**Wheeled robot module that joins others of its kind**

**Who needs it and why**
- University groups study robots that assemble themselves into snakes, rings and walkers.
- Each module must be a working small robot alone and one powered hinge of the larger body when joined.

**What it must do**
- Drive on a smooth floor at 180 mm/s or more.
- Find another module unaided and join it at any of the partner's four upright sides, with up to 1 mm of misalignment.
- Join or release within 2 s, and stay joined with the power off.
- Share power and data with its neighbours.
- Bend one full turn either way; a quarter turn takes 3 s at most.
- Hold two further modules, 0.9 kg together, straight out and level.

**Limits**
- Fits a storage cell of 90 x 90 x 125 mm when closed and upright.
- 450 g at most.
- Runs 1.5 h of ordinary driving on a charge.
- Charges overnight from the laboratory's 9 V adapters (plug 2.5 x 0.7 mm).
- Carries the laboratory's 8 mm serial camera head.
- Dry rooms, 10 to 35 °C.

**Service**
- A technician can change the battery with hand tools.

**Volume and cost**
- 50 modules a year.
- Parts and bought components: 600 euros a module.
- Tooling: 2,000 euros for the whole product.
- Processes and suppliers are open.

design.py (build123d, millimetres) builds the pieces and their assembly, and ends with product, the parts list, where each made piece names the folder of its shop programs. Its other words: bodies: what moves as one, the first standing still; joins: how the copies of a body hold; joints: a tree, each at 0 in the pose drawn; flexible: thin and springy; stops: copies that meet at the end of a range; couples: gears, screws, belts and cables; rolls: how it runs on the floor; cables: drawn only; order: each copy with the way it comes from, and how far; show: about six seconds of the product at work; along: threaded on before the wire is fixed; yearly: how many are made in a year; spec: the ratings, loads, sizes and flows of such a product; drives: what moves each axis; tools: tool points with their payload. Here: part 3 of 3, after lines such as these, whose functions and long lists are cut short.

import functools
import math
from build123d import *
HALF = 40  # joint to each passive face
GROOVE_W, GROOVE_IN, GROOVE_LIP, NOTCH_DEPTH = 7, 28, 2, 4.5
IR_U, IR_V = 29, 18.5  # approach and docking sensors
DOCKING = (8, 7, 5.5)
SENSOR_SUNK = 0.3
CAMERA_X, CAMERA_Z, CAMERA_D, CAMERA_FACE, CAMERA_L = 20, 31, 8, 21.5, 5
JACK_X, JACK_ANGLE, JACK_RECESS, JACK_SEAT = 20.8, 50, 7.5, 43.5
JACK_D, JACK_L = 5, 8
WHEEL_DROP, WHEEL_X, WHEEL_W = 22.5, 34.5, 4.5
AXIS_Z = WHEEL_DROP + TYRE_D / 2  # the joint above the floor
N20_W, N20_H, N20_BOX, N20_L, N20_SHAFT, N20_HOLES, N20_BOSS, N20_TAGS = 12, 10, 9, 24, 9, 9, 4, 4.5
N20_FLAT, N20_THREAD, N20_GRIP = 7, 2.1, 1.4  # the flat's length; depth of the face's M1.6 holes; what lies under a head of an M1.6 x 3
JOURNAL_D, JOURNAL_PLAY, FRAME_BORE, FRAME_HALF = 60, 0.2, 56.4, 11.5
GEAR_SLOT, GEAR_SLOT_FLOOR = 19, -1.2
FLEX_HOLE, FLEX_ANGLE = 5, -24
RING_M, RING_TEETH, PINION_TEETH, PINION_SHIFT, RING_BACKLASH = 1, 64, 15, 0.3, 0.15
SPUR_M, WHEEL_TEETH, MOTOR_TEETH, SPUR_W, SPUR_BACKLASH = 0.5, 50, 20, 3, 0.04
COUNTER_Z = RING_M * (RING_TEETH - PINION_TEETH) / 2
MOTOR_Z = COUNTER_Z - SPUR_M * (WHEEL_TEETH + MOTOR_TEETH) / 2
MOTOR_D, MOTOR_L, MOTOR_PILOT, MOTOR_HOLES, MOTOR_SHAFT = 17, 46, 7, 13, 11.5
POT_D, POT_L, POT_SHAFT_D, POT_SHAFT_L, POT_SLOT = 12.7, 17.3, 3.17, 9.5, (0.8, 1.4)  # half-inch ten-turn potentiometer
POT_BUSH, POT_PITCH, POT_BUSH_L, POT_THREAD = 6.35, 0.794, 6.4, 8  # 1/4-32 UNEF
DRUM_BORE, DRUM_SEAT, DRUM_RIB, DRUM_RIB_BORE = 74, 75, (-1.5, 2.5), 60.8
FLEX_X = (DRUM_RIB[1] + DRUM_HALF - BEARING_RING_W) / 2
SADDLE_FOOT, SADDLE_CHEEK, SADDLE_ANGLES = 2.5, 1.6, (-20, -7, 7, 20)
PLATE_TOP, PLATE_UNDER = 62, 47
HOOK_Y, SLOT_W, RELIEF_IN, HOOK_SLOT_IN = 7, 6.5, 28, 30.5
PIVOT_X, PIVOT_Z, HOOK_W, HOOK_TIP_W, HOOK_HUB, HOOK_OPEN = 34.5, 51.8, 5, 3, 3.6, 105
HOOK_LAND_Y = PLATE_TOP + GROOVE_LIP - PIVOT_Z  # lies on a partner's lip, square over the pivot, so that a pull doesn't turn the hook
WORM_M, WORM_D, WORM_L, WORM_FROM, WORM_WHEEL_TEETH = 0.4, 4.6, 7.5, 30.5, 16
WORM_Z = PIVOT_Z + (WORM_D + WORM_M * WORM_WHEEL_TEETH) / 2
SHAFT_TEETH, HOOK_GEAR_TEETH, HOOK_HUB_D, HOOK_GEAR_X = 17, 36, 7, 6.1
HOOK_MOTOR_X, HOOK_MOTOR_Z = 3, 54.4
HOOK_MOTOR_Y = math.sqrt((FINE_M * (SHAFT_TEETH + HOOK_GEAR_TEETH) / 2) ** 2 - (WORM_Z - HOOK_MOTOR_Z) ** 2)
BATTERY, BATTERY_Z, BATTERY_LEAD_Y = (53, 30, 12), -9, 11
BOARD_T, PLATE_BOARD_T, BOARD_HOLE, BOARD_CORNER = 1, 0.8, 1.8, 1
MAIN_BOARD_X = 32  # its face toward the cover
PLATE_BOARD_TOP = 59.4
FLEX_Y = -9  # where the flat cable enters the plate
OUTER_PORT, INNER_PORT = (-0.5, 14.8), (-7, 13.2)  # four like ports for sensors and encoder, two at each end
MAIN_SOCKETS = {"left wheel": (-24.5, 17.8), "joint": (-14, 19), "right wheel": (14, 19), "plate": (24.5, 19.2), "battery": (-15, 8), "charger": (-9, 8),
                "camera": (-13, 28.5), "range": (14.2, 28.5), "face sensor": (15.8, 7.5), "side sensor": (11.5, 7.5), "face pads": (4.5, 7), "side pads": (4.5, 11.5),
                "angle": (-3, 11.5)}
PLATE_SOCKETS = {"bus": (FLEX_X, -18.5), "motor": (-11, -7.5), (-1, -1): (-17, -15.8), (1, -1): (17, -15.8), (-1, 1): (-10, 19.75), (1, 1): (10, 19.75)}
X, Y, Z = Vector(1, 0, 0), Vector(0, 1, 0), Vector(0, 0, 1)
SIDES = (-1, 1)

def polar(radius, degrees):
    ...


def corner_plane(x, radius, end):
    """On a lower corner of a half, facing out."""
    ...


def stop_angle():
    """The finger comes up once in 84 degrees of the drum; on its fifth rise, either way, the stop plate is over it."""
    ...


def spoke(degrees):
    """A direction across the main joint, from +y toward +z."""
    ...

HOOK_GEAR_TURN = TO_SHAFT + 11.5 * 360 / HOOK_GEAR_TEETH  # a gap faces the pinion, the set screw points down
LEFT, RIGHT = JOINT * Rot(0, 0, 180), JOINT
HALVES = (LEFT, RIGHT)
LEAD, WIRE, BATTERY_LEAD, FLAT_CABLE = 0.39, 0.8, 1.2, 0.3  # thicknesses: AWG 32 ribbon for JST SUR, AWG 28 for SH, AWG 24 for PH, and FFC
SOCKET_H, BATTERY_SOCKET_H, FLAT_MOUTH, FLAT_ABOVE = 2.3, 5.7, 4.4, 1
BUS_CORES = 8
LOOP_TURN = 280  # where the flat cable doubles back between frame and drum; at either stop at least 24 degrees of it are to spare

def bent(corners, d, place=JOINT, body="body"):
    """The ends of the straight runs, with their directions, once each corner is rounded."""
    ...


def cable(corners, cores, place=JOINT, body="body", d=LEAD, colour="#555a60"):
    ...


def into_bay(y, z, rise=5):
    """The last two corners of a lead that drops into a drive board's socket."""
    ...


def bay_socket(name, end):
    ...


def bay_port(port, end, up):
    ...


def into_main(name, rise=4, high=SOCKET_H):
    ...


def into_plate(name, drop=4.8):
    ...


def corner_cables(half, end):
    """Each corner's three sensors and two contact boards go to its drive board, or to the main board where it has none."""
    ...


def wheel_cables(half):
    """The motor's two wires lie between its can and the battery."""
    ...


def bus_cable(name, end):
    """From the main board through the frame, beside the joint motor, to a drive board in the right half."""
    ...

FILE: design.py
def flat_cable():
    """It leaves the frame, wraps it, doubles back inside the drum and rises through the saddle; the fold rolls as the drum turns."""
    inner, outer, r = JOURNAL_D / 2 + FLAT_CABLE, DRUM_BORE / 2 - FLAT_CABLE, 5
    on = lambda radius, degrees: (FLEX_X, *polar(radius, degrees))
    wrap = lambda body, radius, angles, way: [[body, list(Vector(on(radius, a)) + AXIS_Z * Z), list(spoke(a + way * 90))] for a in angles]
    (u, v), main_x = MAIN_SOCKETS["plate"], FLAT_ABOVE + BOARD_T - MAIN_BOARD_X
    top = PLATE_BOARD_TOP - PLATE_BOARD_T - FLAT_ABOVE
    way_in = [(main_x, u, v - FLAT_MOUTH), (main_x, u, 10), (-18, 17, 5), (FLEX_X, 17, 5), on(22, FLEX_ANGLE), on(inner + 0.3, FLEX_ANGLE), on(inner + 0.3, FLEX_ANGLE + r)]
    way_out = [on(outer - 0.3, 90 + r), on(outer - 0.3, 90), on(44.5, 90), (FLEX_X, FLEX_Y, 44.5), (FLEX_X, FLEX_Y, top), (FLEX_X, PLATE_SOCKETS["bus"][1] + FLAT_MOUTH, top)]
    through = [*bent(way_in, FLAT_CABLE)[:-1], *wrap("body", inner, range(0, LOOP_TURN + 1, 20), 1),
               *wrap("main joint", outer, range(LOOP_TURN, 99, -20), -1), *bent(way_out, FLAT_CABLE, body="main joint")[1:]]
    return {"d": FLAT_CABLE, "cores": BUS_CORES, "finish": "#e8e8e8 plastic", "through": through}


def plate_cables():
    floor, low = PLATE_TOP - SENSOR_SUNK - DOCKING[2], into_plate("motor")[0][2]
    sensors = [[(i * IR_U, j * IR_V, floor), (i * IR_U, j * IR_V, low), *into_plate((i, j))] for i in SIDES for j in SIDES]
    tag_x, ends = HOOK_MOTOR_X - N20_L - 1.5, into_plate("motor")
    wires = [[(tag_x, HOOK_MOTOR_Y + k * N20_TAGS, HOOK_MOTOR_Z), (tag_x - 2.9, HOOK_MOTOR_Y + k * N20_TAGS, HOOK_MOTOR_Z), (tag_x - 2.9, -5.5 - k, low - k / 2),
              *((x, y - k / 2, z) for x, y, z in ends)] for k in SIDES]
    return [*(cable(way, 4, body="main joint") for way in sensors), *(cable(way, 1, body="main joint", d=WIRE, colour=c) for way, c in zip(wires, ("#18191a", "#b3261e")))]


def supply_cables():
    jack = corner_plane(JACK_X, JACK_SEAT - JACK_L, 1)
    battery_x, battery_top = 19, BATTERY_Z + BATTERY[2] / 2
    return [cable([(battery_x, BATTERY_LEAD_Y, battery_top), *into_main("battery", MAIN_BOARD_X - BOARD_T - BATTERY_SOCKET_H - battery_x, BATTERY_SOCKET_H)], 3, LEFT, d=BATTERY_LEAD, colour="#b3261e"),
            cable([jack.origin, jack.origin - 8 * jack.z_dir, (21.5, 16.5, 0), *into_main("charger")], 2, LEFT, d=WIRE),
            cable([*reversed(into_main("left wheel")), *into_bay(*bay_socket("bus", 1))], BUS_CORES, LEFT, d=WIRE, colour="#9a9da1"),
            bus_cable("right wheel", 1), bus_cable("joint", -1), flat_cable()]


def joint_cables():
    cap = lambda radius, degrees: Vector(MOTOR_L - FRAME_HALF - 2, 0, MOTOR_Z) + spoke(degrees) * radius
    (x0, y0, z0), (x1, _, _) = into_main("angle", 3.5)
    back, beside = FRAME_HALF + POT_L - 2, (-11.5, 13)
    angle_lead = [(-x1, -y0, z0), (-x0, -y0, z0), (-23, *beside), (back, *beside), (back, beside[0], COUNTER_Z), (back, -POT_D / 2, COUNTER_Z)]
    return [cable(angle_lead, 3), *(cable([cap(MOTOR_D / 2, angle), cap(MOTOR_D / 2 + 4, angle), *into_bay(*socket, 3.5)], cores, d=d)
                                    for angle, socket, cores, d in ((180, bay_socket("motor", -1), 2, WIRE), (150, bay_port(INNER_PORT, -1, 1), 4, LEAD)))]


CAMERA_CABLE = cable([(CAMERA_X, CAMERA_FACE - CAMERA_L, CAMERA_Z), (CAMERA_X, -MAIN_SOCKETS["camera"][0], CAMERA_Z), *into_main("camera", 3)], 4, LEFT)


def copies(name, first=1, last=None):
    return [f"{name}-{k}" for k in range(first, (last or first) + 1)]


def made(name, material, finish):
    return {name: {"folder": name.lower().replace(" ", "_"), "material": material, "finish": finish}}


def put(what, way, travel=40):
    return {"put": [what] if isinstance(what, str) else what, "from": list(way), "travel": travel}


def threads(d, pitch, spacing, depth):
    return [{"male": False, "d": d, "pitch": pitch, "from": [side * spacing / 2, 0, 0], "to": [side * spacing / 2, 0, -depth]} for side in SIDES]


def hinge(name, on, at, axis, **more):
    return {"name": name, "type": "hinge", "on": on, "moves": name, "at": [at[0], at[1], at[2] + AXIS_Z], "axis": list(axis), **more}


def half_of(k):
    """The left (1) or right (2) half: its name, its outward way, and the numbers of its pairs and fours of copies."""
    return ("Left", "Right")[k - 1], SIDES[k - 1] * X, (2 * k - 1, 2 * k), (4 * k - 3, 4 * k)


def from_ends(piece, k):
    return [put(f"{piece}-{2 * k - 1 + i}", end * SIDES[k - 1] * Y) for i, end in enumerate(SIDES)]


def shell_steps(k):
    name, out, _, four = half_of(k)
    boards = {1: -Y} if k == 1 else {2: Y, 3: -Y}
    sockets = [put("Camera-1", -Y), put("Charging socket-1", spoke(180 + JACK_ANGLE))] if k == 1 else []
    shell = [put(f"{name} shell-1", Z), *sockets, *from_ends("Contact board", k),
             *({"put": [f"Drive board-{n}"], "path": [list(out * 1.7), list(way * -12), list(out * 30)]} for n, way in boards.items()),
             *(put(copies("Drive board screw", 2 * n - 1, 2 * n), out) for n in boards)]
    return [{"group": f"{name} shell", "steps": shell}, put(f"@{name} shell", out, 60), put(copies("Frame screw", *four), out)]


def wheel_steps(k):
    """The drive goes in with its wheel on, and comes out so when the battery is changed."""
    _, out, two, _ = half_of(k)
    wheel = [put(f"Wheel-{k}", Z), put(f"Encoder disc-{k}", -out)]
    drive = [put(f"Motor cradle-{k}", Z), put([f"Wheel gearmotor-{k}", f"Wheel gearmotor shaft-{k}"], -out), put(copies("Wheel motor screw", *two), out),
             put(f"Encoder pick-up-{k}", out), put(f"Battery pad-{k}", -out),
             {"group": f"wheel {k}", "steps": wheel}, put(f"@wheel {k}", out), put(f"Wheel set screw-{k}", -Z), put(f"Tyre-{k}", out)]
    return [{"put": [f"Spring leaf-{k}"], "path": [[0, 0, 4.5], list(out * 30)]},
            {"group": f"wheel drive {k}", "steps": drive}, put(f"@wheel drive {k}", out, 50), put(copies("Cradle screw", *two), -Z)]


def cover_steps(k):
    """The cover lies beside the module while its leads, and on the left the battery's, are plugged in."""
    name, out, two, four = half_of(k)
    cover = [put(f"{name} cover-1", Z), *from_ends("Approach sensor", k), *from_ends("Range sensor", k),
             put([*copies("Approach sensor", two[0] + 4, two[1] + 4), *copies("Contact board", two[0] + 4, two[1] + 4)], out)]
    if k == 1:
        controls = [put("Main board-1", Z), put(["Power switch-1", "Programming socket-1", "Status lamp-1", "Charge converter-1"], out)]
        cover += [{"group": "main board", "steps": controls}, put("@main board", -out), put(copies("Main board screw", 1, 4), -out)]
    return [{"group": f"{name} cover", "steps": cover}, put(f"@{name} cover", out), put(copies("Cover screw", *four), out)]


def hook_steps(k):
    """The hook is pushed on its pivot's square, and the pivot slides through block and wheel."""
    name, toward_hook = half_of(k)[0], -SIDES[k - 1] * Y
    return [put(f"{name} worm wheel-1", -Z), {"group": f"hook {k}", "steps": [put(f"Hook pivot-{k}", Z), put(f"Hook-{k}", toward_hook)]}, put(f"@hook {k}", toward_hook)]


WHITE, BLACK = "#f5f6f7 plastic", "#18191a plastic"
SMALL_MOTOR = "N20 gear motor 6 V 100:1, 0.03 N m at 110 rpm, 0.7 A stalled"
JOINT_MOTOR = "planetary gear motor 17 mm 6 V 2 W 134:1 with Hall encoder, 0.17 N m at 65 rpm"
POTENTIOMETER = "ten-turn potentiometer 10 kilohm, 12.7 mm, bush 1/4-32, slotted shaft, with leads"
CONTACTS = "spring contact block 2 x 3, 2.54 pitch, 1 A, 1.7 mm travel"
JOINT_RATIO = RING_TEETH / PINION_TEETH * WHEEL_TEETH / MOTOR_TEETH

product = {
    "name": "Self-reconfigurable modular robot module",
    "yearly": 50,  # a laboratory's batch
    "pieces": {
        **made("Frame", "aluminium 6061-T6", "grey anodised aluminium"),
        **made("Gear plate", "aluminium 6061-T6", "aluminium"),
        **made("Wheel", "aluminium 6061-T6", "aluminium"),
        **{k: v for name in ("Left shell", "Right shell", "Left cover", "Right cover", "Plate cover", "Motor cradle", "Gear guard") for k, v in made(name, "PA12", WHITE).items()},
        **made("Plate base", "PA12", BLACK),
        **made("Saddle", "PA12", "#e4e4dc plastic"),
        **{k: v for name in ("Drum", "Ring gear", "Bearing ring", "Cable bush", "Hook", "Motor bracket") for k, v in made(name, "acetal (POM)", "#e4e4dc plastic").items()},
        **{k: v for name in ("Motor pinion", "Hook pivot", "Worm shaft", "Left worm", "Right worm") for k, v in made(name, "stainless steel 303", "stainless steel").items()},
        **{k: v for name in ("Spur wheel", "Shaft pinion", "Hook gear") for k, v in made(name, "brass C360", "brass").items()},
        **{k: v for name in ("Worm block", "Left worm wheel", "Right worm wheel") for k, v in made(name, "phosphor bronze", "bronze").items()},
        **made("Pinion shaft", "alloy steel 42CrMo4", "blackened steel"),  # from bar that is sold quenched and tempered, 28 to 34 HRC
        **made("Stop plate", "stainless steel 304", "stainless steel"),
        "Spring leaf": {"folder": "spring_leaf", "material": "phosphor bronze", "finish": "bronze", "flexible": True},
        **made("Encoder disc", "steel DC01", "blackened steel"),
        **made("Battery pad", "foam", "black foam"),
        **made("Battery liner", "foam", "black foam"),
        **{k: v for name in ("Main board", "Drive board", "Plate board", "Contact board") for k, v in made(name, "FR4", "#2f6b45 plastic").items()},
        **{name: {"bought": "TAPPING 2x8"} for name in ("Cover screw", "Ring gear screw", "Saddle screw", "Base screw", "Plate screw")},
        **{name: {"bought": "TAPPING 1.6x5"} for name in ("Cradle screw", "Guard screw", "Main board screw", "Drive board screw", "Plate board screw")},
        # The set screws and all screws into metal go in with medium thread lock; gears and plain bearings are greased
        **{name: {"bought": "ISO4026 M2x3"} for name in ("Wheel set screw", "Gear set screw")},
        **{name: {"bought": "BEARING 683"} for name in ("Bearing inner ring", "Bearing outer ring")},
        "Frame screw": {"bought": "ISO7045 M2.5x6"},
        **{name: {"bought": "ISO7045 M1.6x3"} for name in ("Wheel motor screw", "Hook motor screw")},
        "Gear plate screw": {"bought": "ISO4762 M2x5"},
        **{name: {"bought": "ISO2338 2x6"} for name in ("Dowel", "Shell dowel", "Saddle dowel")},
        "Ring pin": {"bought": "ISO2338 2x10"},
        "Glide ball": {"bought": "BALL 4"},
        "Tyre": {"bought": "O-ring 32 x 2, stretched on the wheel", "material": "rubber NBR", "finish": "black rubber"},
        **{name: {"bought": SMALL_MOTOR, "finish": "zinc steel", "grams": 9, "threads": threads(1.6, 0.35, N20_HOLES, N20_THREAD)} for name in ("Wheel gearmotor", "Hook gearmotor")},
        **{name: {"bought": SMALL_MOTOR, "finish": "steel", "grams": 0.7} for name in ("Wheel gearmotor shaft", "Hook gearmotor shaft")},
        "Joint gearmotor": {"bought": JOINT_MOTOR, "finish": "blackened steel", "grams": 48, "threads": threads(2, 0.4, MOTOR_HOLES, 4)},
        "Joint gearmotor shaft": {"bought": JOINT_MOTOR, "finish": "steel", "grams": 0.8},
        "Potentiometer": {"bought": POTENTIOMETER, "finish": "#2a55b0 plastic", "grams": 7.5,
                          "threads": [{"male": True, "d": POT_BUSH, "pitch": POT_PITCH, "from": [0, 0, 0], "to": [0, 0, POT_BUSH_L]}]},
        "Potentiometer shaft": {"bought": POTENTIOMETER, "finish": "steel", "grams": 1},
        "Battery": {"bought": "lithium polymer battery 2S 7.4 V 0.8 Ah with thermistor and a board that protects and balances its cells", "finish": "#2a55b0 plastic", "grams": 40},
        "Encoder pick-up": {"bought": "reflective optical encoder pick-up, two channels, 3.3 V, with leads", "finish": BLACK, "grams": 0.2},
        "Approach sensor": {"bought": "infrared emitter and phototransistor pair, 940 nm, with leads", "finish": BLACK, "grams": 0.4},
        "Docking sensor": {"bought": "infrared emitter and phototransistor pair in a hood, 940 nm, with leads", "finish": BLACK, "grams": 0.5},
        "Range sensor": {"bought": "infrared obstacle sensor, range 160 mm, 3.3 V, with leads", "finish": BLACK, "grams": 1.5},
        "Camera": {"bought": "serial camera head 8 mm, 3.3 V, with leads", "finish": BLACK, "grams": 0.8},
        "Charging socket": {"bought": "DC socket 2.5 x 0.7, 1 A, with leads", "finish": BLACK, "grams": 0.6},
        "Power switch": {"bought": "slide switch 3 A 12 V", "finish": BLACK, "grams": 0.8},
        "Programming socket": {"bought": "socket strip 2 x 3, 2 mm pitch", "finish": BLACK, "grams": 0.4},
        "Status lamp": {"bought": "light-emitting diode 3 mm, red", "finish": "#4a1512 plastic", "grams": 0.1},
        "Charge converter": {"bought": "step-up converter 6 to 8.4 V to 9 V, 0.3 A, with enable pin, output cut off from the battery when disabled", "finish": BLACK, "grams": 0.5},
        "Contact block": {"bought": CONTACTS, "finish": "#2b2a28 plastic", "grams": 0.3},
        "Contact spring": {"bought": CONTACTS, "finish": "gold", "grams": 0.01},
        "Touch switch": {"bought": "plunger detector switch 5 V 10 mA, 2.5 mm travel", "finish": BLACK, "grams": 0.2},
    },
    "bodies": {
        "body": ["Frame-1"],
        **{name: [f"{piece}-{k}" for piece in ("Wheel", "Tyre", "Encoder disc", "Wheel set screw", "Wheel gearmotor shaft")] for k, name in ((1, "left wheel"), (2, "right wheel"))},
        "joint motor": ["Joint gearmotor shaft-1", "Motor pinion-1", "Gear set screw-1"],
        "countershaft": ["Pinion shaft-1", "Spur wheel-1", "Gear set screw-2", "Potentiometer shaft-1", *copies("Bearing inner ring", 1, 2)],
        "main joint": ["Drum-1", "Ring gear-1", "Stop plate-1", "Saddle-1", "Saddle dowel-1", "Plate base-1", "Plate cover-1", "Glide ball-1", *copies("Ring gear screw", 1, 3),
                       "Hook gearmotor-1", "Motor bracket-1", "Plate board-1", "Contact block-1", "Touch switch-1", *copies("Contact spring", 1, 6),
                       *(copy for name in ("Bearing ring", "Ring pin", "Worm block", "Hook motor screw") for copy in copies(name, 1, 2)),
                       *(copy for name in ("Saddle screw", "Base screw", "Plate screw", "Plate board screw", "Docking sensor") for copy in copies(name, 1, 4))],
        "hook motor": ["Hook gearmotor shaft-1", "Hook gear-1", "Gear set screw-3"],
        "worm shaft": ["Worm shaft-1", "Shaft pinion-1", "Left worm-1", "Right worm-1"],
        "left hook": ["Hook-1", "Hook pivot-1", "Left worm wheel-1"],
        "right hook": ["Hook-2", "Hook pivot-2", "Right worm wheel-1"],
    },
    "joins": [
        *([f"Bearing ring-{k}", "Drum-1", "press"] for k in (1, 2)),
        *([copy, "Frame-1", "press"] for copy in (*copies("Dowel", 1, 2), *copies("Shell dowel", 1, 4), "Cable bush-1")),
        *([f"Bearing inner ring-{k}", "Pinion shaft-1", "press"] for k in (1, 2)),  # light push fits
        *([copy, "Drum-1", "press"] for copy in (*copies("Ring pin", 1, 2), "Saddle dowel-1")),
        *([copy, "Battery-1", "glue"] for copy in copies("Battery liner", 1, 2)),  # the foams are self-adhesive
        *([f"{piece}-1", "Worm shaft-1", "glue"] for piece in ("Shaft pinion", "Left worm", "Right worm")),
        *([f"Hook-{k}", f"Hook pivot-{k}", "press"] for k in (1, 2)),
        ["Glide ball-1", "Plate base-1", "glue"],
        *([f"{piece}-{k}", f"{on}-{k}", "glue"] for k in (1, 2) for piece, on in (("Encoder disc", "Wheel"), ("Encoder pick-up", "Motor cradle"), ("Battery pad", "Motor cradle"))),
        *([f"{piece}-{first + k}", f"{'Left' if k < 2 else 'Right'} {on}-1", "glue"] for k in range(4)
          for piece, first, on in (("Contact board", 1, "shell"), ("Contact board", 5, "cover"), ("Approach sensor", 1, "cover"), ("Approach sensor", 5, "cover"), ("Range sensor", 1, "cover"))),
        *([copy, "Plate cover-1", "glue"] for copy in copies("Docking sensor", 1, 4)),
        *([f"{piece}-1", "Left shell-1", "glue"] for piece in ("Camera", "Charging socket")),
        *([f"{piece}-1", "Main board-1", "solder"] for piece in ("Power switch", "Programming socket", "Status lamp", "Charge converter")),
        *([copy, "Plate board-1", "solder"] for copy in copies("Contact spring", 1, 6)),
        *([f"{piece}-1", "Plate board-1", "solder"] for piece in ("Contact block", "Touch switch")),
    ],
    "joints": [
        hinge("left wheel", "body", (-WHEEL_X, 0, -WHEEL_DROP), X),
        hinge("right wheel", "body", (WHEEL_X, 0, -WHEEL_DROP), X),
        hinge("main joint", "body", (0, 0, 0), X, range=[-360, 360]),  # all of it when lifted by a partner; alone, the ball meets the floor at 90.2 and the back edge at -91.4
        hinge("countershaft", "body", (GEAR_SLOT_FLOOR, 0, COUNTER_Z), X),
        hinge("joint motor", "body", (-FRAME_HALF, 0, MOTOR_Z), X),
        hinge("left hook", "main joint", (-PIVOT_X, HOOK_Y, PIVOT_Z), -Y, range=[0, HOOK_OPEN]),
        hinge("right hook", "main joint", (PIVOT_X, -HOOK_Y, PIVOT_Z), Y, range=[0, HOOK_OPEN]),
        hinge("worm shaft", "main joint", (0, 0, WORM_Z), X, range=[0, HOOK_OPEN * WORM_WHEEL_TEETH]),
        hinge("hook motor", "main joint", (HOOK_MOTOR_X, HOOK_MOTOR_Y, HOOK_MOTOR_Z), X),
    ],
    "stops": [{"joint": "main joint", "at": side * stop_angle(), "between": ["Stop plate-1", "Pinion shaft-1"]} for side in SIDES],
    "couples": [
        {"follows": "countershaft", "drive": "main joint", "ratio": RING_TEETH / PINION_TEETH, "between": ["Pinion shaft-1", "Ring gear-1"]},
        {"follows": "joint motor", "drive": "countershaft", "ratio": -WHEEL_TEETH / MOTOR_TEETH, "between": ["Motor pinion-1", "Spur wheel-1"]},
        {"follows": "left hook", "drive": "worm shaft", "ratio": 1 / WORM_WHEEL_TEETH, "between": ["Left worm wheel-1", "Left worm-1"]},
        {"follows": "right hook", "drive": "worm shaft", "ratio": 1 / WORM_WHEEL_TEETH, "between": ["Right worm wheel-1", "Right worm-1"]},
        {"follows": "hook motor", "drive": "worm shaft", "ratio": -SHAFT_TEETH / HOOK_GEAR_TEETH, "between": ["Hook gear-1", "Shaft pinion-1"]},
    ],

    "drives": [
        *({"joint": name, "by": [f"Wheel gearmotor-{k}", f"Wheel gearmotor shaft-{k}"], "rated": 0.03, "peak": 0.09, "speed": 660} for k, name in ((1, "left wheel"), (2, "right wheel"))),
        # Two modules held out level ask 1.4 N m; rated is the gearmotor's less 17 % lost in gears and journals, and the peak is at the bridge's current limit
        {"joint": "main joint", "by": ["Joint gearmotor-1", "Joint gearmotor shaft-1"], "rated": 1.5, "peak": 2.2, "speed": round(65 * 6 / JOINT_RATIO)},
        # Both hooks: 0.09 N m between them through the worms, 0.12 at the bridge's current limit, and 1.2 s for a stroke
        {"joint": "worm shaft", "by": ["Hook gearmotor-1", "Hook gearmotor shaft-1"], "rated": 0.013, "peak": 0.017, "speed": round(110 * 6 * HOOK_GEAR_TEETH / SHAFT_TEETH)},
    ],
    "tools": [{"on": "Plate cover-1", "at": [0, 0, AXIS_Z + PLATE_TOP], "payload_kg": 0.9}],  # two modules, whose weight acts 91 beyond this face
    "rolls": {"along": [0, -1, 0], "wheels": [["left wheel", "Tyre-1"], ["right wheel", "Tyre-2"]]},
    # VBAT, 7.4 V, 2 A at most: battery, 2 A resettable fuse, power switch (the stop: it cuts all four bridges), then a resettable fuse and a bus cable
    # for each slave: 0.5 A for a wheel, 0.75 A for the joint, 0.35 A for the plate's flat cable. Each bus carries VBAT, ground, I2C, CAN and CHARGE.
    # The slaves pulse their bridges so that no motor sees over 6 V; when all four motors run at once, the wheels are held to 0.3 A.
    # +3V3: a step-down converter on each board, from VBAT; 130 mA on the main board, 70 mA on the others.
    # CHARGE, 9 V, 0.3 A, from an adapter on the socket or from the docking pads by a 0.35 A fuse: the main board's charger fills the pack to 8.4 V at 0.26 A,
    # with the switch on or off, and only while the pack's thermistor reads 0 to 45 C. The pack has its own protection and balancing.
    # Charge converter-1 feeds CHARGE from VBAT to charge one neighbour: only with the module's own charger off, no other 9 V on the line and the joint motor at rest.
    # Wheel motors (0.7 A stalled) and their pick-ups: Drive board-1 and -2, wheel_cables. Joint motor (its bridge chops at 0.75 A) and its encoder: Drive board-3,
    # joint_cables. Potentiometer, which turns 8.7 of its 10 turns from stop to stop and gives the joint's angle at power-up: Main board, joint_cables.
    # Hook motor (its bridge chops at 0.35 A) and docking sensors: Plate board, plate_cables; touch switch, light sensors and contact block sit on it.
    # Approach sensors, range sensors and contact boards: corner_cables. Camera: Main board. There is no brake and no fan.
    "cables": [*supply_cables(), *joint_cables(), *plate_cables(), CAMERA_CABLE,
               *(c for half in HALVES for c in (*wheel_cables(half), *corner_cables(half, -1), *corner_cables(half, 1)))],
    "order": [
        put("Frame-1", Z), put([*copies("Dowel", 1, 2), *copies("Shell dowel", 1, 2)], -X), put(copies("Shell dowel", 3, 4), X),
        {"put": ["Cable bush-1"], "path": [list(-8 * spoke(FLEX_ANGLE)), list(20 * X)]},
        {"group": "drum", "steps": [put("Drum-1", Z), put(copies("Ring pin", 1, 2), -X), put("Ring gear-1", -X), put(copies("Ring gear screw", 1, 3), -X),
                                    put("Saddle dowel-1", Z), put("Saddle-1", Z), *(put(f"Saddle screw-{k}", spoke(90 + a)) for k, a in enumerate(SADDLE_ANGLES, 1))]},
        put("@drum", X, 60), put("Bearing ring-2", X, 50),
        # The potentiometer is set to mid-travel with its slot upright; the countershaft goes in with its finger down and the saddle on top
        put(["Potentiometer-1", "Potentiometer shaft-1"], X),
        {"group": "countershaft", "steps": [put("Pinion shaft-1", Z), put(["Bearing inner ring-1", "Bearing outer ring-1"], X), put(["Bearing inner ring-2", "Bearing outer ring-2"], -X)]},
        put("@countershaft", -X), put("Stop plate-1", -X),
        {"group": "joint drive", "steps": [put("Gear plate-1", Z), put(["Joint gearmotor-1", "Joint gearmotor shaft-1"], X), put(copies("Gear plate screw", 3, 4), -X)]},
        put("@joint drive", -X, 70), put(copies("Gear plate screw", 1, 2), -X), put("Bearing ring-1", -X),
        put("Motor pinion-1", -X), put("Gear set screw-1", spoke(180 / MOTOR_TEETH)), put("Spur wheel-1", -X), put("Gear set screw-2", Z),
        *shell_steps(1), *shell_steps(2), put("Gear guard-1", -X), put(copies("Guard screw", 1, 2), -X),
        {"group": "battery", "steps": [put("Battery-1", Z), put("Battery liner-1", -Z), put("Battery liner-2", Z)]}, put("@battery", -X, 70),
        *wheel_steps(1), *wheel_steps(2), *cover_steps(2), *cover_steps(1),
        put("Plate base-1", Z), put(copies("Base screw", 1, 4), Z), put("Glide ball-1", -Y),
        # The hook drive is built on the bench; both hooks are held level with each other while the worms' compound cures
        {"group": "hook drive", "steps": [
            put("Motor bracket-1", Z), put(["Hook gearmotor-1", "Hook gearmotor shaft-1"], -X), put(copies("Hook motor screw", 1, 2), X),
            {"group": "worm shaft", "steps": [put("Worm shaft-1", Z), put("Shaft pinion-1", X)]}, put("@worm shaft", X, 70),
            put("Hook gear-1", X), put("Gear set screw-3", spoke(HOOK_GEAR_TURN)),
            put("Worm block-1", -X), put("Worm block-2", X), put("Left worm-1", -X), put("Right worm-1", X), *hook_steps(1), *hook_steps(2)]},
        put("@hook drive", Z),
        {"group": "plate board", "steps": [put("Plate board-1", Z), put(["Contact block-1", *copies("Contact spring", 1, 6)], Z), put("Touch switch-1", -Z)]},
        {"group": "plate cover", "steps": [put("Plate cover-1", Z), put(copies("Docking sensor", 1, 4), Z)]},
        {"put": ["@plate board"], "path": [[0, 0, 2], [-1, 0, 0], [0, 0, 3.5], [-3, 0, 0], [0, 0, 30]]}, put(copies("Plate board screw", 1, 4), Z),
        # The board now runs the hooks open, so that the cover passes them
        put("@plate cover", Z), put(copies("Plate screw", 1, 4), Z),
    ],
    "show": [
        {"move": {"worm shaft": HOOK_OPEN * WORM_WHEEL_TEETH, "roll": 40}, "seconds": 1.2},
        {"move": {"main joint": 90}, "seconds": 1.4},
        {"move": {"roll": 120}, "seconds": 1},
        {"move": {"worm shaft": 0}, "seconds": 1},
        {"move": {"main joint": -90}, "seconds": 1.8},
        {"move": {"main joint": 0, "roll": 0}, "seconds": 1.2},
    ],
    "spec": {"grams": 400, "volts": 7.4, "watts": 3, "run_hours": 1.5,
             "loads": [{"joint": "main joint", "newton_metres": 1.4},
                       *({"on": f"Hook-{k}", "newtons": 27, "way": [0, 0, 1], "at": [side * (HALF - NOTCH_DEPTH), -side * HOOK_Y, AXIS_Z + PIVOT_Z + HOOK_LAND_Y]} for k, side in enumerate(SIDES, 1))]},
}
